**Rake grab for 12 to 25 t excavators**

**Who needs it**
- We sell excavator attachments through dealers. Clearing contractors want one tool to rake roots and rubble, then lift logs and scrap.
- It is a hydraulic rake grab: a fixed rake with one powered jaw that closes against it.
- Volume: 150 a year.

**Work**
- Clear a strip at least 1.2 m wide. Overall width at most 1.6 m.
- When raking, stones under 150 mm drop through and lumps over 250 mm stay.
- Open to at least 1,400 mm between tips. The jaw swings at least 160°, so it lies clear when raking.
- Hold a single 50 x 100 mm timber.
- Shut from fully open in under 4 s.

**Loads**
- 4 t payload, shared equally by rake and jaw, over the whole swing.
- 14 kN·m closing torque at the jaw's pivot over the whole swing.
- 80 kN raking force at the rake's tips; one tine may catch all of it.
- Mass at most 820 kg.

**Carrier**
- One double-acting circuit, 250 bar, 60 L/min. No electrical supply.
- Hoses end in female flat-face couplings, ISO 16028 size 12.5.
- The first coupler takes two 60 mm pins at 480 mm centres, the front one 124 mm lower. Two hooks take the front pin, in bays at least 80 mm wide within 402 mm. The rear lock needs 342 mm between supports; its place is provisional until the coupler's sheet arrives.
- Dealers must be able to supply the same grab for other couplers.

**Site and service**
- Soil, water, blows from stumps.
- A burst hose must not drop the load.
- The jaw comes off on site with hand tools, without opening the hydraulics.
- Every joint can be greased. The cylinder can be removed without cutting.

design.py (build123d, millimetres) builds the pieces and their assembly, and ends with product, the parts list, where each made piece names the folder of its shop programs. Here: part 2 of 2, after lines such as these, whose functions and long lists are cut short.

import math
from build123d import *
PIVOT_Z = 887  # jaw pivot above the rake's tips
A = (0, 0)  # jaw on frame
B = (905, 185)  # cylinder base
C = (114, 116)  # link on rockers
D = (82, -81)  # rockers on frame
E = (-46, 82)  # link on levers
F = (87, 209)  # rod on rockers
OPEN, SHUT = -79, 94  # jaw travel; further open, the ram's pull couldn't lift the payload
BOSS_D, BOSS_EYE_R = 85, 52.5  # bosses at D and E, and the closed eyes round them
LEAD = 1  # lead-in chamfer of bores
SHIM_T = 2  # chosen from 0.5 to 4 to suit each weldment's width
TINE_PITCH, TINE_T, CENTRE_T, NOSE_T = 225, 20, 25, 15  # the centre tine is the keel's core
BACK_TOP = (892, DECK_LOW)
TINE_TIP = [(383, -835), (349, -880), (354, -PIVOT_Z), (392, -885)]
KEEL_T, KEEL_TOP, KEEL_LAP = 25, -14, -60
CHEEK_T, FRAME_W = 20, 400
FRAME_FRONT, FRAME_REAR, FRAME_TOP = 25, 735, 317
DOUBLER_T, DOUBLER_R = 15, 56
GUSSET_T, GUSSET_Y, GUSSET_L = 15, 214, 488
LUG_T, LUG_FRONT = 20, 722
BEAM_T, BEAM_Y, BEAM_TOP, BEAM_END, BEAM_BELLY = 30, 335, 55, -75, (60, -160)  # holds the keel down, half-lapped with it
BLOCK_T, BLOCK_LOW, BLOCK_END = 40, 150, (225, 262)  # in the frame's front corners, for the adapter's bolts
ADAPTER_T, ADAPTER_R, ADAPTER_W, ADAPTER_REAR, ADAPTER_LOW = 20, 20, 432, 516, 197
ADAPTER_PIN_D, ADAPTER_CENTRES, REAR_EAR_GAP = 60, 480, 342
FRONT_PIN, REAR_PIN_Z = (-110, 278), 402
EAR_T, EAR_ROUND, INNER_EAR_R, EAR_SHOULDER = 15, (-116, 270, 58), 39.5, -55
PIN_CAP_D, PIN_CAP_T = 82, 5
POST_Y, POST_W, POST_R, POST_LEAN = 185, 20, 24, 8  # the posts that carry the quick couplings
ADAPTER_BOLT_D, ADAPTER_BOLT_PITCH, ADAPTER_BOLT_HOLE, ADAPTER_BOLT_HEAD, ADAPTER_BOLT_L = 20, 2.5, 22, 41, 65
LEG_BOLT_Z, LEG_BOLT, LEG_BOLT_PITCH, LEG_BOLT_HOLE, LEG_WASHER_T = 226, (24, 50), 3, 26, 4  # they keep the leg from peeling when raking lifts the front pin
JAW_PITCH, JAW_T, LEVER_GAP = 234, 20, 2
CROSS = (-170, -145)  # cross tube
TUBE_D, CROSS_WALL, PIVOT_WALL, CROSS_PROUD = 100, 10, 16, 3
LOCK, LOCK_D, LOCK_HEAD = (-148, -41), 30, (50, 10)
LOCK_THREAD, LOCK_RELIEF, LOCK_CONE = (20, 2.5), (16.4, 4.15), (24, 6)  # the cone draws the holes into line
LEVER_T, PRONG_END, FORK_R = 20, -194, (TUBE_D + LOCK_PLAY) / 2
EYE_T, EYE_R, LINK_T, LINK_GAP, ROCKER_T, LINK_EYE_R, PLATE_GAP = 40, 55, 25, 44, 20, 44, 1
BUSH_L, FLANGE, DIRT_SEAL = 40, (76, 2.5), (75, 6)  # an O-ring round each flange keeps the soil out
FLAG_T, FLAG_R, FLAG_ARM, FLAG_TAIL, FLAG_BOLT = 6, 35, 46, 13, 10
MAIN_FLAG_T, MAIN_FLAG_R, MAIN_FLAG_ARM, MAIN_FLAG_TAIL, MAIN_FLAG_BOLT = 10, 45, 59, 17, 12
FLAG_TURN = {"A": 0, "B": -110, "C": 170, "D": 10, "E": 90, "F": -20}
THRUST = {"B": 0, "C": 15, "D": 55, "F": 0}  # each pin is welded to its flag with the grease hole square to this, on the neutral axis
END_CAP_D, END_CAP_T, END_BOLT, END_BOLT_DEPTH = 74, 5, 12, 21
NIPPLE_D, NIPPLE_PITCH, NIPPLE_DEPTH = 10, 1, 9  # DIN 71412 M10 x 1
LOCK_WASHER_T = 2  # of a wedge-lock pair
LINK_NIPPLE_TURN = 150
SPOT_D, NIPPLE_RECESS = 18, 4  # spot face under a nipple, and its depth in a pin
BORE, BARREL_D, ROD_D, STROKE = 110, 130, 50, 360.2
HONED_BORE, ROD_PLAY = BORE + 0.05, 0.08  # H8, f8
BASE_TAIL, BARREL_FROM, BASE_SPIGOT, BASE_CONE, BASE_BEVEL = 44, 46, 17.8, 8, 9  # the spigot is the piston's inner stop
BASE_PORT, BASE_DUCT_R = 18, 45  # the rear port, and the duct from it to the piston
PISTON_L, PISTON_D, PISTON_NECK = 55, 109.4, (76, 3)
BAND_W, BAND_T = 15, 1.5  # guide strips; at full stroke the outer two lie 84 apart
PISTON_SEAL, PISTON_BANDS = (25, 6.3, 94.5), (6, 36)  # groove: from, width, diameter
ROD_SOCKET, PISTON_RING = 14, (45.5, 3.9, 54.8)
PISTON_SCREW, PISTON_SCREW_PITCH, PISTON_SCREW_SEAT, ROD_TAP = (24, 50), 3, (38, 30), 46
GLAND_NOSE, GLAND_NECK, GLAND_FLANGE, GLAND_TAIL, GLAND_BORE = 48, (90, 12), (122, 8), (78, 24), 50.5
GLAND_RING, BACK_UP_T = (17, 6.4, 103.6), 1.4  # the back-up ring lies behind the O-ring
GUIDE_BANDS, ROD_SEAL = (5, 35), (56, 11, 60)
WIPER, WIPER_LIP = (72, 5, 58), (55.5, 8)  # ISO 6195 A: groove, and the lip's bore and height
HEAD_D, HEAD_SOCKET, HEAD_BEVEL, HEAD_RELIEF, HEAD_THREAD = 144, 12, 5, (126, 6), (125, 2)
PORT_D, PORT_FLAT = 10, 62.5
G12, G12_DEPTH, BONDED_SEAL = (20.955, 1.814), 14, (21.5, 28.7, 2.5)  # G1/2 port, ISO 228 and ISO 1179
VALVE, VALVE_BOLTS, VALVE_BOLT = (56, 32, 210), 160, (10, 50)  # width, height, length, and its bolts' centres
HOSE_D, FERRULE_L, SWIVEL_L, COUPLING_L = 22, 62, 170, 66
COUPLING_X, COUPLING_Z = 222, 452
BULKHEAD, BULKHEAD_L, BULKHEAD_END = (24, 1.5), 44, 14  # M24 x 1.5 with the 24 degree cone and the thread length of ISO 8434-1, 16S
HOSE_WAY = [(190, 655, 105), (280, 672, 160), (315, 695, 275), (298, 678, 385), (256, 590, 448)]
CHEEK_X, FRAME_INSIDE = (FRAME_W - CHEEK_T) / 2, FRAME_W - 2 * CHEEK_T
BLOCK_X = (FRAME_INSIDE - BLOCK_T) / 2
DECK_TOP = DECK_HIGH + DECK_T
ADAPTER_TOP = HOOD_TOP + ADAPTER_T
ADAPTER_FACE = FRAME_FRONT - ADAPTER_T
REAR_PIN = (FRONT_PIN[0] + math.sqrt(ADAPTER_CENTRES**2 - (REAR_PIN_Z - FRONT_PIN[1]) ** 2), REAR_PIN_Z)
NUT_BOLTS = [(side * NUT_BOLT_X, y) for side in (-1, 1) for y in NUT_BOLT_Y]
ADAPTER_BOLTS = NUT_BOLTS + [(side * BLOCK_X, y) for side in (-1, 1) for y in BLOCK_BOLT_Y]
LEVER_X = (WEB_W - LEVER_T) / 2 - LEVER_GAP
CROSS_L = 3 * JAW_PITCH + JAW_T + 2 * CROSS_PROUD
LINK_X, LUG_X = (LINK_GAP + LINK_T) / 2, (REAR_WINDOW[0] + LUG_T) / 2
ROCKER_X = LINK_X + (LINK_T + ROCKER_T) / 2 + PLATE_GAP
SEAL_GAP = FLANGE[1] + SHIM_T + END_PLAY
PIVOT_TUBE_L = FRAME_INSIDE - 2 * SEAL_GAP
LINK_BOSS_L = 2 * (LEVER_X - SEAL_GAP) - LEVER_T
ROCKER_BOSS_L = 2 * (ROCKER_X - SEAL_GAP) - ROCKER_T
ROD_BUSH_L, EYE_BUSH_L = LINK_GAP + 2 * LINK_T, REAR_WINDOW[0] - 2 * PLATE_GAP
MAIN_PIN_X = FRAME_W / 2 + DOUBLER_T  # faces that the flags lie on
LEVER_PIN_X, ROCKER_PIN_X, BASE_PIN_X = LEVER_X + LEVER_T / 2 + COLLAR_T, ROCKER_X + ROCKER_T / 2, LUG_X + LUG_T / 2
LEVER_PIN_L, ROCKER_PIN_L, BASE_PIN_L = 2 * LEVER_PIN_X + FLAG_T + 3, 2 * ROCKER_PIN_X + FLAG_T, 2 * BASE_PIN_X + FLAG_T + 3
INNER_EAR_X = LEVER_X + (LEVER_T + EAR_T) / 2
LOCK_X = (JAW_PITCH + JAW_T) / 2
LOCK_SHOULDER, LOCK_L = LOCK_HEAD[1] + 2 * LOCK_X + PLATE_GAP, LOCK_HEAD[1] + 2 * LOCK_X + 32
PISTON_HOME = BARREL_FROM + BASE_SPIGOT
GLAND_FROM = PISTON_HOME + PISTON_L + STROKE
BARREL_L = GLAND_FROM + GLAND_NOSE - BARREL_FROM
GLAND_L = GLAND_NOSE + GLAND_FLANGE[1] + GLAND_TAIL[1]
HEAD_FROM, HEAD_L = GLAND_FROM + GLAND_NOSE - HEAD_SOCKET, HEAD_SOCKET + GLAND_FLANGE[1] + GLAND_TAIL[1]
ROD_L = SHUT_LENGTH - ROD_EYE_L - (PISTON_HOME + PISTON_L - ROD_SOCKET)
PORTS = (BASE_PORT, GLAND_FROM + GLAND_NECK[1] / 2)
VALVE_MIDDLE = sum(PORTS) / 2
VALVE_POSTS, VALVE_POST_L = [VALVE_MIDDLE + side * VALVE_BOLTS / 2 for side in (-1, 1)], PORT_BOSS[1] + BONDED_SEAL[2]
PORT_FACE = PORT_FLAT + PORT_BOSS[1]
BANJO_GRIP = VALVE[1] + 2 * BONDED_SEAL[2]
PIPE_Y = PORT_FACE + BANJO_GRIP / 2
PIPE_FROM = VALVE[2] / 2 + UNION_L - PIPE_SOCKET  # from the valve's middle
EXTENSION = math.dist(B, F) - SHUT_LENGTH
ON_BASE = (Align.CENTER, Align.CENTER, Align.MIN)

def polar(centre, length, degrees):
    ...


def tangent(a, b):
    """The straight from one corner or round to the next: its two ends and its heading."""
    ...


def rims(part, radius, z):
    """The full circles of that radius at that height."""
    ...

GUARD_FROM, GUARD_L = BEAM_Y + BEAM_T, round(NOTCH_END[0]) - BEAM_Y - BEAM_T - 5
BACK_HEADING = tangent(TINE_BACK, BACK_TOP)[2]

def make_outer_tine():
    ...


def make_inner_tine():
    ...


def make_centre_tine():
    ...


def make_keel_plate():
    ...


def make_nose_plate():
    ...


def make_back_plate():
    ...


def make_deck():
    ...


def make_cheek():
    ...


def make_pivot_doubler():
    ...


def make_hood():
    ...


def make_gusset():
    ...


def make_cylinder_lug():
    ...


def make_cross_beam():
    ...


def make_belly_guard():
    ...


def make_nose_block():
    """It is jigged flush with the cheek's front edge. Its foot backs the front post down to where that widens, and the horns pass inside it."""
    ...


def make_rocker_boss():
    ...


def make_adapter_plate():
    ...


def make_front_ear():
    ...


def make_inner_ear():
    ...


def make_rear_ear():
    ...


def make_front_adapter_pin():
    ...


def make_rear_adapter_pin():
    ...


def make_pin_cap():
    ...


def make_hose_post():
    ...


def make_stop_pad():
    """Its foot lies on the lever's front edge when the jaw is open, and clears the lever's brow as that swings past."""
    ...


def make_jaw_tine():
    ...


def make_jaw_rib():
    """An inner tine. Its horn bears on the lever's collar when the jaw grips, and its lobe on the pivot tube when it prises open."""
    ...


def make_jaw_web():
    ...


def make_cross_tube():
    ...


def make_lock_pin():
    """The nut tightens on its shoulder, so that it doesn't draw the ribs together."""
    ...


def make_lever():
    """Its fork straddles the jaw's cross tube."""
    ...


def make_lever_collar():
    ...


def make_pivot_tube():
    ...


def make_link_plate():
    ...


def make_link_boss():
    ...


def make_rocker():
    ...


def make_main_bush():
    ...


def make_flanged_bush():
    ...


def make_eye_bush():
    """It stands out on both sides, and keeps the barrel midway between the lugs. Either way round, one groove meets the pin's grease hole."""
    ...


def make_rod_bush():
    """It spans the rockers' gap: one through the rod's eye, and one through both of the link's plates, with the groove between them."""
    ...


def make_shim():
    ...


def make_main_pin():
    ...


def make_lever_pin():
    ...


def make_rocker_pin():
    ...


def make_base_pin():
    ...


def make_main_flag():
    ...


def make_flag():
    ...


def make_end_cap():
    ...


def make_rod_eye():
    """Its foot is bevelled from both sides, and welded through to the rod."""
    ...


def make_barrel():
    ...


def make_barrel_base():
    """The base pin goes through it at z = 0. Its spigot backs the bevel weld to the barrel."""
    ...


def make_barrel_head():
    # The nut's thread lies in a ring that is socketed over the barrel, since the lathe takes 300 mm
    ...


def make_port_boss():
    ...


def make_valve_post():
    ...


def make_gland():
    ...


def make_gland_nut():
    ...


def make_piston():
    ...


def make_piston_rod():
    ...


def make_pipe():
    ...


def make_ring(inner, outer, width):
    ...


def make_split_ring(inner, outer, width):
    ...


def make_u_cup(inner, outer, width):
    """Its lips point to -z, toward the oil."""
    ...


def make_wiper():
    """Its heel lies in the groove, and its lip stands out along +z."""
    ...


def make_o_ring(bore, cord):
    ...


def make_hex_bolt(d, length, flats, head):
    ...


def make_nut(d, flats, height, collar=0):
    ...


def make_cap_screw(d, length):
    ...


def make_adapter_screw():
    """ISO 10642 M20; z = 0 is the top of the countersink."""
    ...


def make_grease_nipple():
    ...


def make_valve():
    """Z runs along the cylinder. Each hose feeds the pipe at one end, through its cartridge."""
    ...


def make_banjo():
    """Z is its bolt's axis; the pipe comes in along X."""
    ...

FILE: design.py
def make_banjo_bolt():
    length = BANJO_GRIP + G12_DEPTH
    with BuildPart() as bolt:
        add(make_hex_bolt(G12[0], length, 27, 8))
        with Locations((0, 0, -length)):
            Cylinder(6, length - 8, align=ON_BASE, mode=Mode.SUBTRACT)
        with Locations((0, 0, -BANJO_GRIP / 2)):
            Cylinder(4.5, 2 * G12[0], rotation=(90, 0, 0), mode=Mode.SUBTRACT)
    return bolt.part


def make_hose_end():
    """A crimped ferrule with a G1/2 stud, which points to -z."""
    with BuildPart() as end:
        add(make_hex_bolt(G12[0], 12, 27, 12))
        Cylinder(10, FERRULE_L, align=ON_BASE)
        with Locations((0, 0, 20)):
            Cylinder(13.5, FERRULE_L - 20, align=ON_BASE)
        chamfer(rims(end, 13.5, 20) + rims(end, 13.5, FERRULE_L), 1.5)
        Hole(PORT_D / 2)
    return end.part


def make_hose_swivel():
    """The hose screws in at z = 0; the other end is a bulkhead stud."""
    with BuildPart() as swivel:
        Cylinder(BULKHEAD[0] / 2, SWIVEL_L + BULKHEAD_L, align=ON_BASE)
        with BuildSketch(Plane.XY, Plane.XY.offset(SWIVEL_L - 24)):
            RegularPolygon(15, 6, major_radius=False)
        extrude(amount=24)
        with Locations((0, 0, 50)):
            Cylinder(16, 70, align=ON_BASE)
        chamfer(rims(swivel, 16, 50) + rims(swivel, 16, 120), 2)
        Hole(PORT_D / 2)
        Cylinder(G12[0] / 2, G12_DEPTH, align=ON_BASE, mode=Mode.SUBTRACT)
    return swivel.part


def make_quick_coupling():
    """The male half of ISO 16028, size 12.5. Its flat face looks along +z; the female half stays on the carrier's hose."""
    nose_d, nose_l = 24.5, 20
    with BuildPart() as coupling:
        Cylinder(nose_d / 2, COUPLING_L, align=ON_BASE)
        Cylinder(15, COUPLING_L - nose_l, align=ON_BASE)
        chamfer(rims(coupling, 15, COUPLING_L - nose_l) + rims(coupling, nose_d / 2, COUPLING_L), LEAD)
        with BuildSketch():
            RegularPolygon(16, 6, major_radius=False)
        extrude(amount=20)
        Hole(PORT_D / 2)
        Cylinder(BULKHEAD[0] / 2, BULKHEAD_END, align=ON_BASE, mode=Mode.SUBTRACT)
    return coupling.part


# ---- Places


def point(at, x=0):
    return [x, at[0], PIVOT_Z + at[1]]


def across(x, at=A, turn=0, way=1):
    """Stands a piece in the side view, with its z along way * x."""
    place = Location(Plane(point(at, x), x_dir=(0, 1, 0), z_dir=(1, 0, 0))) * Rot(0, 0, turn)
    return place if way > 0 else place * Rot(180, 0, 0)


def pair(x, thickness, at=A):
    return [across(side * x - thickness / 2, at) for side in (-1, 1)]


def outward(x, thickness, at):
    """Stands a left and a right plate across the grab, each with its x pointing outward."""
    return [Location(Plane(point((at[0] + thickness * (side > 0), at[1]), side * x), x_dir=(side, 0, 0), z_dir=(0, -side, 0))) for side in (-1, 1)]


def ram_travel(jaw):
    """How far the rod moves while the jaw turns so many degrees."""
    e = polar(A, math.dist(A, E), tangent(A, E)[2] + jaw)
    rocker, link, between = math.dist(D, C), math.dist(E, C), math.dist(D, e)
    c = polar(D, rocker, tangent(D, e)[2] - math.degrees(math.acos((rocker**2 + between**2 - link**2) / (2 * rocker * between))))
    f = polar(D, math.dist(D, F), tangent(D, F)[2] + tangent(D, c)[2] - tangent(D, C)[2])
    return round(math.dist(B, f) - math.dist(B, F), 2)


RAM_OPEN, RAM_SHUT = ram_travel(OPEN), ram_travel(SHUT)
RAM_TURN = tangent(B, F)[2]
RAM = [0, *polar((0, 0), 1, RAM_TURN)]
CYLINDER = Location(Plane(point(B), x_dir=(1, 0, 0), z_dir=RAM))
BACK = Location(Plane(point(BACK_TOP), x_dir=(1, 0, 0), z_dir=(0, *polar((0, 0), 1, BACK_HEADING - 90))))
PINNED = [("C", C, ROCKER_PIN_X), ("D", D, ROCKER_PIN_X), ("F", F, ROCKER_PIN_X), ("B", B, BASE_PIN_X)]  # from the right
FLAGS = [  # on each flag's outer face, with z along its pin
    across(-LEVER_PIN_X - FLAG_T, E, FLAG_TURN["E"]),
    *[across(x + FLAG_T, at, FLAG_TURN[name], way=-1) for name, at, x in PINNED],
]
GREASED_PINS = [across(x + FLAG_T, at, THRUST[name], way=-1) for name, at, x in PINNED]
MAIN_FLAG = across(-MAIN_PIN_X - MAIN_FLAG_T, A, FLAG_TURN["A"])
BOSS_ENDS = [across(side * length / 2, at, way=-side) for at, length in ((E, LINK_BOSS_L), (D, ROCKER_BOSS_L), (A, PIVOT_TUBE_L)) for side in (-1, 1)]  # z points inward
PIVOT_NIPPLE_TURN = tangent(A, E)[2] + 90
LEG_SEATS = [Pos(*point((ADAPTER_FACE, LEG_BOLT_Z), side * BLOCK_X)) * Rot(90, 0, 0) for side in (-1, 1)]
FLIP = Rot(180, 0, 0)
PISTON_AT = PISTON_HOME + EXTENSION
VALVE_AT = CYLINDER * Pos(0, -PIPE_Y, VALVE_MIDDLE)
VALVE_PORTS = [VALVE_AT * Pos(side * VALVE[0] / 2, 0, 0) * Rot(0, side * 90, 0) for side in (-1, 1)]
HOSE_MOUTHS = [Pos(*point((POST_Y + EAR_T + SWIVEL_L, COUPLING_Z), side * COUPLING_X)) * Rot(-90, 0, 0) for side in (-1, 1)]


def along(s):
    return CYLINDER * Pos(0, 0, s)


def under(s, depth):
    """At a port, with z pointing away from the barrel."""
    return CYLINDER * Pos(0, -depth, s) * Rot(90, 0, 0)


def radial(at, turn, radius):
    return across(0, at, turn) * Pos(radius, 0, 0) * Rot(0, 90, 0)


if __name__ == "__main__":
    outer_tine, inner_tine, nose_plate, keel_plate = make_outer_tine(), make_inner_tine(), make_nose_plate(), make_keel_plate()
    cheek, pivot_doubler, gusset, lug, block, collar = make_cheek(), make_pivot_doubler(), make_gusset(), make_cylinder_lug(), make_nose_block(), make_lever_collar()
    front_ear, inner_ear, rear_ear, pin_cap, post, pad = make_front_ear(), make_inner_ear(), make_rear_ear(), make_pin_cap(), make_hose_post(), make_stop_pad()
    jaw_tine, jaw_rib, web, lever, link_plate, rocker = make_jaw_tine(), make_jaw_rib(), make_jaw_web(), make_lever(), make_link_plate(), make_rocker()
    main_bush, flanged_bush, rod_bush, shim, dirt_seal = make_main_bush(), make_flanged_bush(), make_rod_bush(), make_shim(), make_o_ring(*DIRT_SEAL)
    rocker_pin, small_flag, end_cap, port_boss, valve_post, pipe = make_rocker_pin(), make_flag(), make_end_cap(), make_port_boss(), make_valve_post(), make_pipe()
    adapter_screw, lock_nut, washer_20 = make_adapter_screw(), make_nut(20, 30, 17, 5), make_ring(21, 37, 3)
    leg_bolt, washer_24, valve_bolt = make_hex_bolt(*LEG_BOLT, 36, 15), make_ring(25, 44, LEG_WASHER_T), make_hex_bolt(*VALVE_BOLT, 16, 6.4)
    flag_bolt, washer_10, bolt_12, washer_12 = make_hex_bolt(10, 25, 16, 6.4), make_ring(10.7, 16.6, LOCK_WASHER_T), make_hex_bolt(12, 25, 18, 7.5), make_ring(13, 19.5, LOCK_WASHER_T)
    nipple, banjo, banjo_bolt, bonded_seal = make_grease_nipple(), make_banjo(), make_banjo_bolt(), make_ring(*BONDED_SEAL)
    hose_end, swivel, coupling, bulkhead_nut = make_hose_end(), make_hose_swivel(), make_quick_coupling(), make_nut(BULKHEAD[0], 36, 12)
    guide_band, wear_band = make_split_ring(ROD_D, ROD_D + 2 * BAND_T, BAND_W - 0.2), make_split_ring(BORE - 2 * BAND_T, BORE - ROD_PLAY, BAND_W - 0.2)
    outer_tines = [k * TINE_PITCH for k in (-3, -2, 2, 3)]
    seats_10 = [place * Pos(FLAG_ARM, 0, 0) * FLIP for place in FLAGS] + [under(s, PIPE_Y + VALVE[1] / 2) for s in VALVE_POSTS]
    seats_12 = [MAIN_FLAG * Pos(MAIN_FLAG_ARM, 0, 0) * FLIP] + [place * Pos(0, 0, ROCKER_PIN_L + END_CAP_T) for place in FLAGS[1:4]]

    assembly = Compound(children=[
        across(0) * make_deck(),  # Deck-1
        *[across(x - TINE_T / 2) * outer_tine for x in outer_tines],  # Outer tine
        *[place * inner_tine for place in pair(TINE_PITCH, TINE_T)],  # Inner tine
        across(-CENTRE_T / 2) * make_centre_tine(),  # Centre tine-1
        *[place * keel_plate for place in pair((CENTRE_T + KEEL_T) / 2, KEEL_T)],  # Keel plate
        *[across(x - NOSE_T / 2) * nose_plate for x in outer_tines],  # Nose plate
        BACK * make_back_plate(),  # Back plate-1
        *[place * cheek for place in pair(CHEEK_X, CHEEK_T)],  # Cheek
        *[place * pivot_doubler for place in pair(MAIN_PIN_X - DOUBLER_T / 2, DOUBLER_T)],  # Pivot doubler
        across(0) * make_hood(),  # Hood-1
        *[place * gusset for place in outward(FRAME_W / 2, GUSSET_T, (GUSSET_Y, DECK_TOP))],  # Gusset
        *[place * lug for place in pair(LUG_X, LUG_T)],  # Cylinder lug
        Pos(*point((BEAM_Y + BEAM_T, 0))) * Rot(90, 0, 0) * make_cross_beam(),  # Cross beam-1
        Pos(*point((GUARD_FROM + GUARD_L / 2, KEEL_TOP))) * make_belly_guard(),  # Belly guard-1
        *[place * block for place in pair(BLOCK_X, BLOCK_T)],  # Nose block
        across(-ROCKER_BOSS_L / 2, D) * make_rocker_boss(),  # Rocker boss-1

        across(0) * make_adapter_plate(),  # Adapter plate-1
        *[place * front_ear for place in pair((ADAPTER_W - EAR_T) / 2, EAR_T)],  # Front ear
        *[place * inner_ear for place in pair(INNER_EAR_X, EAR_T)],  # Inner ear
        *[place * rear_ear for place in pair((REAR_EAR_GAP + EAR_T) / 2, EAR_T)],  # Rear ear
        across(-ADAPTER_W / 2, FRONT_PIN) * make_front_adapter_pin(),  # Front adapter pin-1
        across(-REAR_EAR_GAP / 2 - EAR_T, REAR_PIN) * make_rear_adapter_pin(),  # Rear adapter pin-1
        *[place * pin_cap for place in pair((ADAPTER_W + PIN_CAP_T) / 2, PIN_CAP_T, FRONT_PIN) + pair((REAR_EAR_GAP + PIN_CAP_T) / 2 + EAR_T, PIN_CAP_T, REAR_PIN)],  # Pin cap
        *[place * post for place in outward(COUPLING_X, EAR_T, (POST_Y, ADAPTER_TOP))],  # Hose post
        *[place * pad for place in pair(LEVER_X, LEVER_T)],  # Stop pad
        *[Pos(*point((y, ADAPTER_TOP), x)) * adapter_screw for x, y in ADAPTER_BOLTS],  # Adapter screw
        *[Pos(*point((y, FRAME_TOP - 3), x)) * washer_20 for x, y in NUT_BOLTS],  # Washer M20
        *[Pos(*point((y, FRAME_TOP - 3), x)) * FLIP * lock_nut for x, y in NUT_BOLTS],  # Lock nut
        *[seat * washer_24 for seat in LEG_SEATS],  # Washer M24
        *[seat * Pos(0, 0, LEG_WASHER_T) * leg_bolt for seat in LEG_SEATS],  # Leg bolt

        *[place * jaw_tine for place in pair(1.5 * JAW_PITCH, JAW_T)],  # Jaw tine
        *[place * jaw_rib for place in pair(JAW_PITCH / 2, JAW_T)],  # Jaw rib
        *[across(k * JAW_PITCH) * web for k in (-1, 0, 1)],  # Jaw web
        across(-CROSS_L / 2, CROSS) * make_cross_tube(),  # Cross tube-1
        across(-LOCK_X - LOCK_HEAD[1], LOCK) * make_lock_pin(),  # Lock pin-1
        across(LOCK_X + PLATE_GAP, LOCK) * washer_20,  # Washer M20
        across(LOCK_X + PLATE_GAP + 3, LOCK) * lock_nut,  # Lock nut
        *[place * lever for place in pair(LEVER_X, LEVER_T)],  # Lever
        *[across(side * LEVER_PIN_X, E, FLAG_TURN["E"], way=-side) * collar for side in (-1, 1)],  # Lever collar
        across(-PIVOT_TUBE_L / 2, A, PIVOT_NIPPLE_TURN) * make_pivot_tube(),  # Pivot tube-1
        *[end * main_bush for end in BOSS_ENDS[4:]],  # Main bush

        *[place * link_plate for place in pair(LINK_X, LINK_T)],  # Link plate
        across(-LINK_BOSS_L / 2, E, LINK_NIPPLE_TURN) * make_link_boss(),  # Link boss-1
        across(-ROD_BUSH_L / 2, C) * rod_bush,  # Link bush-1
        *[end * flanged_bush for end in BOSS_ENDS[:4]],  # Flanged bush
        *[end * Pos(0, 0, -FLANGE[1] - SHIM_T) * shim for end in BOSS_ENDS],  # Shim
        *[end * Pos(0, 0, -SEAL_GAP / 2) * dirt_seal for end in BOSS_ENDS],  # Dirt seal
        *[place * rocker for place in pair(ROCKER_X, ROCKER_T)],  # Rocker

        MAIN_FLAG * make_main_pin(),  # Main pin-1
        MAIN_FLAG * make_main_flag(),  # Main flag-1
        FLAGS[0] * make_lever_pin(),  # Lever pin-1
        GREASED_PINS[0] * rocker_pin,  # Link pin-1
        *[place * rocker_pin for place in GREASED_PINS[1:3]],  # Rocker pin
        GREASED_PINS[3] * make_base_pin(),  # Base pin-1
        *[place * small_flag for place in FLAGS],  # Flag
        *[seat * washer_10 for seat in seats_10],  # Lock washer M10
        *[seat * Pos(0, 0, LOCK_WASHER_T) * flag_bolt for seat in seats_10[:5]],  # Flag bolt
        *[place * Pos(0, 0, ROCKER_PIN_L) * end_cap for place in FLAGS[1:4]],  # End cap
        *[seat * washer_12 for seat in seats_12],  # Lock washer M12
        *[seat * Pos(0, 0, LOCK_WASHER_T) * bolt_12 for seat in seats_12],  # Bolt M12
        radial(A, PIVOT_NIPPLE_TURN, TUBE_D / 2 - 1) * nipple,  # Grease nipple
        radial(E, LINK_NIPPLE_TURN, BOSS_D / 2 - 1) * nipple,  # Grease nipple
        *[place * Pos(0, 0, NIPPLE_RECESS) * FLIP * nipple for place in FLAGS[1:]],  # Grease nipple

        across(-EYE_T / 2, F, RAM_TURN + 180) * make_rod_eye(),  # Rod eye-1
        across(-EYE_BUSH_L / 2, B) * make_eye_bush(),  # Eye bush-1
        across(-ROD_BUSH_L / 2, F) * rod_bush,  # Rod bush-1
        along(0) * make_barrel_base(),  # Barrel base-1
        along(BARREL_FROM) * make_barrel(),  # Barrel-1
        along(HEAD_FROM) * make_barrel_head(),  # Barrel head-1
        *[under(s, PORT_FLAT) * port_boss for s in PORTS],  # Port boss
        *[under(s, PORT_FLAT) * valve_post for s in VALVE_POSTS],  # Valve post
        along(GLAND_FROM) * make_gland(),  # Gland-1
        along(GLAND_FROM + GLAND_L - GLAND_TAIL[1]) * make_gland_nut(),  # Gland nut-1
        along(GLAND_FROM + GLAND_RING[0] + (GLAND_RING[1] - BACK_UP_T) / 2) * make_o_ring(103, 4),  # Gland O-ring-1
        along(GLAND_FROM + GLAND_RING[0] + GLAND_RING[1] - BACK_UP_T) * make_split_ring(GLAND_RING[2], BORE, BACK_UP_T),  # Back-up ring-1
        *[along(GLAND_FROM + start + 0.1) * guide_band for start in GUIDE_BANDS],  # Guide band
        along(GLAND_FROM + ROD_SEAL[0] + 0.4) * make_u_cup(ROD_D - 0.8, ROD_SEAL[2] + 0.6, ROD_SEAL[1] - 0.8),  # Rod seal-1
        along(GLAND_FROM + WIPER[0] + 0.3) * make_wiper(),  # Wiper-1
        along(PISTON_AT) * make_piston(),  # Piston-1
        along(PISTON_AT + PISTON_SEAL[0] + 0.5) * make_ring(PISTON_SEAL[2] - 1.2, BORE + 1, PISTON_SEAL[1] - 1),  # Piston seal-1
        *[along(PISTON_AT + start + 0.1) * wear_band for start in PISTON_BANDS],  # Wear band
        along(PISTON_AT + PISTON_RING[0] + PISTON_RING[1] / 2) * make_o_ring(49.5, 3),  # Piston O-ring-1
        along(PISTON_AT + PISTON_SCREW_SEAT[1]) * FLIP * make_cap_screw(*PISTON_SCREW),  # Piston screw-1
        along(PISTON_AT + PISTON_L - ROD_SOCKET) * make_piston_rod(),  # Piston rod-1
        VALVE_AT * make_valve(),  # Holding valve-1
        *[seat * Pos(0, 0, LOCK_WASHER_T) * valve_bolt for seat in seats_10[5:]],  # Valve bolt
        *[under(s, PIPE_Y) * Rot(0, 0, turn) * banjo for s, turn in zip(PORTS, (90, -90))],  # Banjo
        *[under(s, PORT_FACE + BANJO_GRIP) * banjo_bolt for s in PORTS],  # Banjo bolt
        *[under(s, PORT_FACE + depth) * bonded_seal for depth in (0, BANJO_GRIP - BONDED_SEAL[2]) for s in PORTS],  # Bonded seal
        *[VALVE_AT * way * Pos(0, 0, PIPE_FROM) * pipe for way in (FLIP, Pos())],  # Pipe
        *[place * hose_end for place in VALVE_PORTS + HOSE_MOUTHS],  # Hose end
        *[place * FLIP * swivel for place in HOSE_MOUTHS],  # Hose swivel
        *[place * FLIP * Pos(0, 0, SWIVEL_L + EAR_T) * bulkhead_nut for place in HOSE_MOUTHS],  # Bulkhead nut
        *[place * FLIP * Pos(0, 0, SWIVEL_L + BULKHEAD_L - BULKHEAD_END) * coupling for place in HOSE_MOUTHS],  # Quick coupling
    ])

    def copies(name, count):
        return [f"{name}-{k + 1}" for k in range(count)]

    def made(name, material, finish):
        return {name: {"folder": name.lower().replace(" ", "_"), "material": material, "finish": finish}}

    def thread(male, size, start, end):
        return {"male": male, "d": size[0], "pitch": size[1], "from": start, "to": end}

    def put(names, way, travel):
        return {"put": names if isinstance(names, list) else [names], "from": way, "travel": travel}

    def welds(names, *others):
        return [[name, other, "weld"] for name in (names if isinstance(names, list) else [names]) for other in others]

    def weld_pairs(first, second, count=2):
        return [[a, b, "weld"] for a, b in zip(copies(first, count), copies(second, count))]

    def spot(place, z):
        return list((place * Pos(0, 0, z)).position)

    BLACK, YELLOW = "#26282b paint", "#f0a50f paint"
    S355, WEAR, ALLOY, CASE = "structural steel S355", "wear steel 450 HB", "alloy steel 42CrMo4", "case-hardening steel 16MnCr5"
    LEFT, RIGHT, FRONT, REAR, UP, DOWN = [-1, 0, 0], [1, 0, 0], [0, -1, 0], [0, 1, 0], [0, 0, 1], [0, 0, -1]
    OUT, IN, BELOW = RAM, [-v for v in RAM], [0, *polar((0, 0), 1, RAM_TURN + 90)]
    RAKING = 80000
    tines = copies("Outer tine", 4) + copies("Inner tine", 2) + ["Centre tine-1"]
    jaw_plates = ["Jaw tine-1", "Jaw rib-1", "Jaw rib-2", "Jaw tine-2"]

    pieces = {}
    for material, finish, names in [
        (WEAR, BLACK, ["Outer tine", "Inner tine", "Centre tine", "Keel plate", "Cross beam", "Cylinder lug", "Cheek", "Pivot doubler", "Gusset"]),
        (S355, BLACK, ["Deck", "Nose plate", "Back plate", "Hood", "Rocker boss", "Nose block", "Belly guard"]),
        (S355, BLACK, ["Adapter plate", "Front ear", "Inner ear", "Rear ear", "Pin cap", "Hose post", "Stop pad"]),
        (ALLOY, BLACK, ["Front adapter pin", "Rear adapter pin"]),
        (WEAR, YELLOW, ["Jaw tine", "Jaw rib", "Jaw web", "Lever", "Lever collar", "Link plate", "Rocker"]),
        (S355, YELLOW, ["Cross tube", "Pivot tube", "Link boss", "Rod eye", "Barrel base", "Barrel", "Barrel head", "Port boss", "Valve post"]),
        (ALLOY, "blackened steel", ["Main pin", "Lever pin", "Rocker pin", "Base pin", "Lock pin"]),
        (S355, "blackened steel", ["Main flag", "Flag", "End cap", "Shim", "Gland", "Gland nut"]),
        (CASE, "steel", ["Main bush", "Flanged bush", "Eye bush", "Rod bush"]),
        (ALLOY, "steel", ["Piston"]),
        (S355, "chrome", ["Piston rod"]),
        ("mild steel S235", "zinc steel", ["Pipe"]),
    ]:
        for name in names:
            pieces |= made(name, material, finish)
    pieces["Link pin"], pieces["Link bush"] = pieces["Rocker pin"], pieces["Rod bush"]
    pieces["Lock pin"]["threads"] = [thread(True, LOCK_THREAD, [0, 0, LOCK_SHOULDER + LOCK_RELIEF[1]], [0, 0, LOCK_L])]
    pieces["Barrel head"]["threads"] = [thread(False, HEAD_THREAD, [0, 0, HEAD_L], [0, 0, HEAD_SOCKET + HEAD_RELIEF[1]])]
    pieces["Gland nut"]["threads"] = [thread(True, HEAD_THREAD, [0, 0, 0], [0, 0, GLAND_TAIL[1]])]  # with threadlocker
    fitting = {"finish": "zinc steel", "material": "steel"}
    pieces |= {
        "Adapter screw": {"bought": "countersunk socket screw ISO 10642 M20x65, class 10.9", "finish": "blackened steel", "material": "steel", "threads": [thread(True, (ADAPTER_BOLT_D, ADAPTER_BOLT_PITCH), [0, 0, -11], [0, 0, -ADAPTER_BOLT_L])]},
        "Leg bolt": {"bought": "hexagon bolt ISO 4017 M24x50, class 10.9, with threadlocker", **fitting, "threads": [thread(True, (LEG_BOLT[0], LEG_BOLT_PITCH), [0, 0, 0], [0, 0, -LEG_BOLT[1]])]},
        "Washer M24": {"bought": "ISO7089 M24"},
        "Lock nut": {"bought": "all-metal prevailing-torque nut ISO 7042 M20, class 10", **fitting, "threads": [thread(False, (20, 2.5), [0, 0, 0], [0, 0, 22])]},
        "Washer M20": {"bought": "ISO7089 M20"},
        "Lock washer M12": {"bought": "wedge-lock washer pair for M12, 13 x 19.5 x 2", **fitting},
        "Lock washer M10": {"bought": "wedge-lock washer pair for M10, 10.7 x 16.6 x 2", **fitting},
        "Bolt M12": {"bought": "ISO4017 M12x25"},
        "Flag bolt": {"bought": "ISO4017 M10x25"},
        "Valve bolt": {"bought": "ISO4017 M10x50"},
        "Piston screw": {"bought": "socket cap screw ISO 4762 M24x50, class 12.9, with threadlocker", "finish": "blackened steel", "material": "steel", "threads": [thread(True, (PISTON_SCREW[0], PISTON_SCREW_PITCH), [0, 0, -PISTON_SCREW_PITCH], [0, 0, -PISTON_SCREW[1]])]},
        "Gland O-ring": {"bought": "ORING 103x4", "material": "rubber NBR"},
        "Back-up ring": {"bought": "back-up ring, PTFE, scarf cut, 103.6x110x1.4", "finish": "white plastic", "material": "PTFE", "flexible": True, "grams": 3},
        "Dirt seal": {"bought": "ORING 75x6", "material": "rubber NBR"},
        "Piston O-ring": {"bought": "ORING 49.5x3", "material": "rubber NBR"},
        "Piston seal": {"bought": "double-acting piston seal 110x94.5x6.3, 400 bar", "finish": "black rubber", "material": "rubber NBR", "grams": 15},
        "Rod seal": {"bought": "rod seal, U-cup 50x60x10, 400 bar", "finish": "blue rubber", "material": "TPU", "grams": 12},
        "Wiper": {"bought": "rod wiper ISO 6195 A, 50x58x5/8", "finish": "black rubber", "material": "rubber NBR", "grams": 4},
        "Wear band": {"bought": "guide strip 15x1.5, fabric-reinforced phenolic, cut for a 110 piston", "finish": "brown plastic", "material": "phenolic laminate", "flexible": True, "grams": 10},
        "Guide band": {"bought": "guide strip 15x1.5, fabric-reinforced phenolic, cut for a 50 rod", "finish": "brown plastic", "material": "phenolic laminate", "flexible": True, "grams": 5},
        "Grease nipple": {"bought": "grease nipple DIN 71412 A M10x1", **fitting, "grams": 6, "threads": [thread(True, (NIPPLE_D, NIPPLE_PITCH), [0, 0, 0], [0, 0, -5.5])]},
        "Holding valve": {"bought": "double load-holding valve, line-mounted, G1/2 and 16S, set to 320 bar, 60 L/min", **fitting, "grams": 2700, "threads": [thread(False, G12, [side * VALVE[0] / 2, 0, 0], [side * (VALVE[0] / 2 - G12_DEPTH), 0, 0]) for side in (-1, 1)]},
        "Banjo": {"bought": "banjo fitting ISO 8434-1 16S G1/2 with cutting ring, 400 bar", **fitting, "grams": 210},
        "Banjo bolt": {"bought": "banjo bolt G1/2, 350 bar", **fitting, "grams": 125, "threads": [thread(True, G12, [0, 0, 2 - BANJO_GRIP], [0, 0, -BANJO_GRIP - G12_DEPTH])]},
        "Bonded seal": {"bought": "bonded seal washer G1/2, steel with an NBR lip, 21.5 x 28.7 x 2.5", **fitting},
        "Hose end": {"bought": "crimped swivel hose fitting DN12, G1/2 male with its face seal, 280 bar", **fitting, "grams": 190, "threads": [thread(True, G12, [0, 0, 0], [0, 0, -12])]},
        "Hose swivel": {"bought": "in-line hose swivel, G1/2 to a 16S bulkhead stud, 300 bar", **fitting, "grams": 720, "threads": [thread(False, G12, [0, 0, 0], [0, 0, G12_DEPTH]), thread(True, BULKHEAD, [0, 0, SWIVEL_L + 3], [0, 0, SWIVEL_L + BULKHEAD_L])]},
        "Quick coupling": {"bought": "flat-face quick coupling, male half, ISO 16028 size 12.5, 16S, 250 bar", **fitting, "grams": 260, "threads": [thread(False, BULKHEAD, [0, 0, 0], [0, 0, BULKHEAD_END])]},
        "Bulkhead nut": {"bought": "ISO4035 M24x1.5"},
    }

    def keeper(k, side):
        return [put(f"Lock washer M10-{k}", side, 10), put(f"Flag bolt-{k}", side, 30)]

    def flagged(name, pin_copy, flag_copy, side):
        return {"group": name, "steps": [{"put": [pin_copy]}, put(flag_copy, side, 20)]}

    def rocker_pinned(name, pin_copy, k):
        """The k-th flag's pin goes in from the right, and gets its end cap from the left."""
        return [
            flagged(name, pin_copy, f"Flag-{k}", RIGHT), put(f"@{name}", RIGHT, ROCKER_PIN_L), *keeper(k, RIGHT), put(f"Grease nipple-{k + 1}", RIGHT, 20),
            put(f"End cap-{k - 1}", LEFT, 10), put(f"Lock washer M12-{k}", LEFT, 10), put(f"Bolt M12-{k}", LEFT, 30)]

    def bushed(left, right, k):
        """Two flanged bushes, with the k-th and the next shim and dirt seal."""
        return [put(name, side, 55) for n, copy, side in ((k, left, LEFT), (k + 1, right, RIGHT)) for name in (copy, f"Shim-{n}", f"Dirt seal-{n}")]

    def opened(*rings):
        return [{"put": [ring], "in_place": "opened"} for ring in rings]

    def through_windows(name):
        """Three from each side, through the cheek's large window and up under the hood."""
        return [{"put": copies(name, 6)[k:k + 3], "path": [[0, 0, -135], [side * FRAME_W, 0, 0]]} for k, side in ((0, -1), (3, 1))]

    # The frame (cheeks, hood and lugs) and the keel are each welded and bored on their own, before they join the wide rake.
    # A jig holds mandrels in A, B and D parallel while deck and keel are welded to the frame.
    # Each weldment is painted before its bushes go in. The hose ends come crimped to their hoses, but are put alone
    order = [
        {"group": "frame", "steps": [
            {"put": ["Cross beam-1"]}, put("Belly guard-1", REAR, 50), put("Cheek-1", LEFT, 50), put("Cheek-2", RIGHT, 50),
            put("Pivot doubler-1", LEFT, 50), put("Pivot doubler-2", RIGHT, 50), put(copies("Nose block", 2), UP, 150),
            put("Hood-1", UP, 400), put(copies("Cylinder lug", 2), REAR, 200)]},
        {"put": ["@frame"]},
        put("Deck-1", [0, *polar((0, 0), 1, -30)], 1000),
        {"group": "keel", "steps": [{"put": ["Centre tine-1"]}, put("Keel plate-1", LEFT, 50), put("Keel plate-2", RIGHT, 50), put("Rocker boss-1", LEFT, 90)]},
        put("@keel", DOWN, 250),
        put(tines[:-1], DOWN, 150),
        put(copies("Nose plate", 4), FRONT, 500),
        put("Back plate-1", REAR, 100),
        put("Gusset-1", LEFT, 100), put("Gusset-2", RIGHT, 100),
        *bushed("Flanged bush-3", "Flanged bush-4", 3),
        {"group": "link", "steps": [
            {"put": ["Link boss-1"]}, put("Link plate-1", LEFT, 70), put("Link plate-2", RIGHT, 70),
            put("Link bush-1", LEFT, 100), *bushed("Flanged bush-1", "Flanged bush-2", 1),
            put("Grease nipple-2", [0, *polar((0, 0), 1, LINK_NIPPLE_TURN)], 20),
            put("Rocker-1", LEFT, 60), put("Rocker-2", RIGHT, 60), *rocker_pinned("link pin", "Link pin-1", 2)]},
        flagged("lever pin", "Lever pin-1", "Flag-1", LEFT),
        {"group": "carrier", "steps": [
            {"put": ["Pivot tube-1"]}, put("Lever-1", LEFT, 120), put("Lever-2", RIGHT, 120), put("Lever collar-1", LEFT, 30), put("Lever collar-2", RIGHT, 30),
            *bushed("Main bush-1", "Main bush-2", 5),
            put("Grease nipple-1", [0, *polar((0, 0), 1, PIVOT_NIPPLE_TURN)], 20),
            put("@link", [0, 1, 2], 200), put("@lever pin", LEFT, 270), *keeper(1, LEFT)]},
        put("@carrier", FRONT, 400),
        flagged("main pin", "Main pin-1", "Main flag-1", LEFT), put("@main pin", LEFT, 460), put("Lock washer M12-1", LEFT, 10), put("Bolt M12-1", LEFT, 30),
        *rocker_pinned("frame pin", "Rocker pin-1", 3),
        {"group": "rod", "steps": [
            {"put": ["Piston rod-1"]}, put("Rod eye-1", OUT, 50), put("Rod bush-1", LEFT, 70),
            {"group": "gland", "steps": [{"put": ["Gland-1"]}, *opened(*copies("Guide band", 2), "Rod seal-1", "Wiper-1", "Back-up ring-1", "Gland O-ring-1"), put("Gland nut-1", OUT, 30)]},
            put("@gland", IN, ROD_L),
            {"group": "piston", "steps": [{"put": ["Piston-1"]}, *opened("Piston O-ring-1", "Piston seal-1", *copies("Wear band", 2))]},
            put("@piston", IN, 30), put("Piston screw-1", IN, 90)]},
        {"group": "cylinder", "steps": [
            {"put": ["Barrel-1"]}, put("Barrel head-1", OUT, 30), put(["Port boss-2", *copies("Valve post", 2)], BELOW, 30),
            put("Barrel base-1", IN, 30), put("Port boss-1", BELOW, 30), put("Eye bush-1", LEFT, 150),
            put("@rod", OUT, BARREL_L),
            {"group": "valve", "steps": [{"put": ["Holding valve-1"]}, put("Pipe-1", IN, 30), put("Banjo-1", IN, 30), put("Pipe-2", OUT, 30), put("Banjo-2", OUT, 30)]},
            put(["Bonded seal-1", "Bonded seal-2"], BELOW, 10), put("@valve", BELOW, 40), put(["Bonded seal-3", "Bonded seal-4"], BELOW, 10), put(copies("Banjo bolt", 2), BELOW, 60),
            put(["Lock washer M10-6", "Lock washer M10-7"], BELOW, 10), put(copies("Valve bolt", 2), BELOW, 60)]},
        put("@cylinder", IN, 950),
        flagged("base pin", "Base pin-1", "Flag-5", RIGHT), put("@base pin", RIGHT, BASE_PIN_L), *keeper(5, RIGHT), put("Grease nipple-6", RIGHT, 20),
        *rocker_pinned("rod pin", "Rocker pin-2", 4),
        {"group": "jaw", "steps": [
            {"put": ["Cross tube-1"]}, put("Jaw rib-1", LEFT, 280), put("Jaw rib-2", RIGHT, 280), put("Jaw tine-1", LEFT, 50), put("Jaw tine-2", RIGHT, 50),
            put(copies("Jaw web", 3), [0, -1, -1], 300)]},
        put("@jaw", DOWN, 400),
        put("Lock pin-1", LEFT, 300), put("Washer M20-7", RIGHT, 40), put("Lock nut-7", RIGHT, 40),
        {"group": "adapter", "steps": [
            {"put": ["Adapter plate-1"]}, put(copies("Stop pad", 2), FRONT, 50), put(copies("Front ear", 2) + copies("Inner ear", 2), FRONT, 100),
            put(copies("Rear ear", 2) + copies("Hose post", 2), UP, 50),
            put(["Front adapter pin-1", "Rear adapter pin-1"], LEFT, 450), put(["Pin cap-1", "Pin cap-3"], LEFT, 20), put(["Pin cap-2", "Pin cap-4"], RIGHT, 20)]},
        put("@adapter", UP, 200),
        put(copies("Washer M24", 2), FRONT, 10), put(copies("Leg bolt", 2), FRONT, 55),
        put(copies("Adapter screw", 10), UP, 70), *through_windows("Washer M20"), *through_windows("Lock nut"),
        put("Hose end-1", LEFT, 200), put("Hose end-2", RIGHT, 200),
        put(copies("Hose swivel", 2), REAR, 350), put(copies("Bulkhead nut", 2), FRONT, 40), put(copies("Quick coupling", 2), FRONT, 40), put(["Hose end-3", "Hose end-4"], REAR, 100),
    ]

    product = {
        "name": "Excavator multi grab, 12 to 25 t",
        "yearly": 150,
        "pieces": pieces,
        "bodies": {
            "frame": ["Deck-1"],
            "jaw": jaw_plates + copies("Jaw web", 3) + copies("Lever", 2) + copies("Lever collar", 2) + copies("Main bush", 2)
            + ["Cross tube-1", "Lock pin-1", "Washer M20-7", "Lock nut-7", "Pivot tube-1", "Grease nipple-1", "Lever pin-1", "Flag-1", "Lock washer M10-1", "Flag bolt-1"]
            + copies("Shim", 6)[4:] + copies("Dirt seal", 6)[4:],
            "link": copies("Link plate", 2) + copies("Flanged bush", 2) + copies("Shim", 2) + copies("Dirt seal", 2) + ["Link bush-1", "Link boss-1", "Grease nipple-2"],
            "rocker": copies("Rocker", 2) + copies("Rocker pin", 2) + copies("End cap", 3) + ["Link pin-1", "Grease nipple-3", "Grease nipple-4", "Grease nipple-5"]
            + [f"{name}-{k}" for name in ("Flag", "Lock washer M10", "Flag bolt", "Lock washer M12", "Bolt M12") for k in (2, 3, 4)],
            "barrel": [c for name in ("Port boss", "Valve post", "Valve bolt", "Banjo", "Banjo bolt", "Pipe", "Hose end", "Guide band") for c in copies(name, 2)] + copies("Bonded seal", 4)
            + ["Barrel-1", "Barrel base-1", "Barrel head-1", "Eye bush-1", "Gland-1", "Gland nut-1", "Gland O-ring-1", "Back-up ring-1", "Rod seal-1", "Wiper-1", "Holding valve-1", "Lock washer M10-6", "Lock washer M10-7"],
            "rod": copies("Wear band", 2) + ["Piston rod-1", "Rod eye-1", "Rod bush-1", "Piston-1", "Piston seal-1", "Piston O-ring-1", "Piston screw-1"],
        },
        "joins": [  # MAG fillets with a leg of 0.7 x the thinner piece; the barrel's base and the rod's eye are welded through on their bevels, the hood's foot in its vee with the deck, and the barrel's head in its groove and over it
            *welds(tines, "Deck-1", "Back plate-1"), *weld_pairs("Nose plate", "Outer tine", 4), *welds(copies("Nose plate", 4) + ["Back plate-1"], "Deck-1"),
            *welds(copies("Keel plate", 2), "Centre tine-1", "Rocker boss-1", "Cross beam-1"), *welds("Centre tine-1", "Cross beam-1", "Belly guard-1"),
            *welds(copies("Cheek", 2), "Cross beam-1", "Belly guard-1"), *weld_pairs("Nose block", "Cheek"), *welds(copies("Nose block", 2), "Hood-1"),
            *welds(copies("Cheek", 2) + copies("Cylinder lug", 2), "Deck-1", "Hood-1"), *welds("Hood-1", "Deck-1"), *weld_pairs("Pivot doubler", "Cheek"),
            *weld_pairs("Gusset", "Cheek"), *welds(copies("Gusset", 2), "Deck-1"),
            *welds([c for name in ("Front ear", "Inner ear", "Rear ear", "Hose post", "Stop pad") for c in copies(name, 2)], "Adapter plate-1"),
            *welds(copies("Front ear", 2) + copies("Inner ear", 2), "Front adapter pin-1"), *welds(copies("Rear ear", 2), "Rear adapter pin-1"),
            *[[cap, ear, "weld"] for cap, ear in zip(copies("Pin cap", 4), copies("Front ear", 2) + copies("Rear ear", 2))],
            # No bead lies where the ribs and the levers bear: the ribs are welded outside, the levers inside but for under the link's boss, and the collars on their rear half.
            *welds(jaw_plates, "Cross tube-1"), *[w for k in range(3) for w in welds(f"Jaw web-{k + 1}", *jaw_plates[k:k + 2], "Cross tube-1")],
            *welds(copies("Lever", 2), "Pivot tube-1"), *weld_pairs("Lever collar", "Lever"), *welds(copies("Link plate", 2), "Link boss-1"),
            *welds("Main flag-1", "Main pin-1"), *[[f, p, "weld"] for f, p in zip(copies("Flag", 5), ["Lever pin-1", "Link pin-1", "Rocker pin-1", "Rocker pin-2", "Base pin-1"])],
            *welds(copies("Valve post", 2) + ["Port boss-2", "Barrel base-1", "Barrel head-1"], "Barrel-1"), *welds("Port boss-1", "Barrel base-1"), *welds("Rod eye-1", "Piston rod-1"),
            *[[b, "Pivot tube-1", "press"] for b in copies("Main bush", 2)],
            *[[b, seat, "press"] for b, seat in zip(copies("Flanged bush", 4), 2 * ["Link boss-1"] + 2 * ["Rocker boss-1"])],
            *[[b, seat, "press"] for b, seat in zip(2 * ["Link bush-1"] + ["Eye bush-1", "Rod bush-1"], copies("Link plate", 2) + ["Barrel base-1", "Rod eye-1"])],
            *[[f"Pipe-{k}", end, "crimp"] for k in (1, 2) for end in ("Holding valve-1", f"Banjo-{k}")],  # held by cutting rings under union nuts
        ],
        "joints": [
            {"name": "jaw", "type": "hinge", "on": "frame", "moves": "jaw", "at": point(A), "axis": RIGHT, "range": [OPEN, SHUT]},
            {"name": "link", "type": "hinge", "on": "jaw", "moves": "link", "at": point(E), "axis": RIGHT},
            {"name": "rocker", "type": "hinge", "on": "frame", "moves": "rocker", "at": point(D), "axis": RIGHT},
            {"name": "barrel", "type": "hinge", "on": "frame", "moves": "barrel", "at": point(B), "axis": RIGHT},
            {"name": "ram", "type": "slide", "on": "barrel", "moves": "rod", "at": point(F), "axis": RAM, "range": [RAM_OPEN, STROKE - EXTENSION]},
        ],
        "loops": [{"between": ["link", "rocker"], "at": point(C), "axis": RIGHT}, {"between": ["rod", "rocker"], "at": point(F), "axis": RIGHT}],
        "stops": [{"joint": "ram", "at": RAM_OPEN, "between": ["Lever-1", "Stop pad-1"]}, {"joint": "ram", "at": STROKE - EXTENSION, "between": ["Piston-1", "Gland-1"]}],
        # 250 bar give 237 kN to shut (peak) and 188 kN to open (rated). The arm about the pivot is 95 mm open, 148 mm at best (35 kN m) and 75 mm shut.
        # The link carries up to 373 kN. 60 L/min shut the jaw in 3.4 s. The holding valve is the brake, in both directions.
        "drives": [{"joint": "ram", "by": ["Barrel-1", "Piston-1"], "rated": 188000, "peak": 237000, "speed": 105, "brake": True}],
        "tools": [{"on": "Jaw rib-1", "at": point((-275, -535)), "payload_kg": 2000}, {"on": "Centre tine-1", "at": point((550, -710)), "payload_kg": 2000}],
        # Supply: one double-acting circuit of the carrier, 250 bar, 60 L/min; the cab's lever and lock stop it. The grab has no electrics.
        # Left hose: holding valve, rear pipe and port, piston side: shuts the jaw. Right hose: holding valve, front pipe and port, rod side: opens it.
        # Both are DN12 compact hose, ISO 18752, 280 bar, bursting at 1120, which may bend to R90.
        "cables": [
            {"d": HOSE_D, "finish": "black rubber", "through": [
                ["barrel", spot(port, FERRULE_L), [side, 0, 0]],
                *[["frame", point((y, z), side * x)] for x, y, z in HOSE_WAY],
                ["frame", spot(mouth, FERRULE_L), FRONT]]}
            for side, port, mouth in zip((-1, 1), VALVE_PORTS, HOSE_MOUTHS)],
        "order": order,
        "show": [{"move": {"ram": RAM_OPEN}, "seconds": 2}, {"move": {"ram": RAM_SHUT}, "seconds": 3.5}, {"move": {"ram": 0}, "seconds": 2}],
        "carries": [{"on": tines + jaw_plates, "newtons": 40000}, {"on": tines, "newtons": RAKING, "way": REAR}],
        "stands": False,
        "mounted": ["Front adapter pin-1", "Rear adapter pin-1"],
        "part_of": "excavator",
        "spec": {
            "grams": 820000,
            "work": [{"drive": "ram", "by": "fluid", "out": "jaw", "travel": SHUT - OPEN, "newtons": 14e6, "rated": 237000}],
            "loads": [{"in": "Barrel-1", "bar": 250}, {"on": "Centre tine-1", "newtons": RAKING, "way": REAR, "at": point(TINE_TIP[0])}],
            "flows": [
                {"of": "hydraulic oil", "bar": 250, "in": spot(port, -6), "out": spot(under(s, BASE_DUCT_R), 0), "bore": 8}
                for port, s in zip(VALVE_PORTS, (PISTON_HOME + 10, GLAND_FROM - 10))],
        },
    }
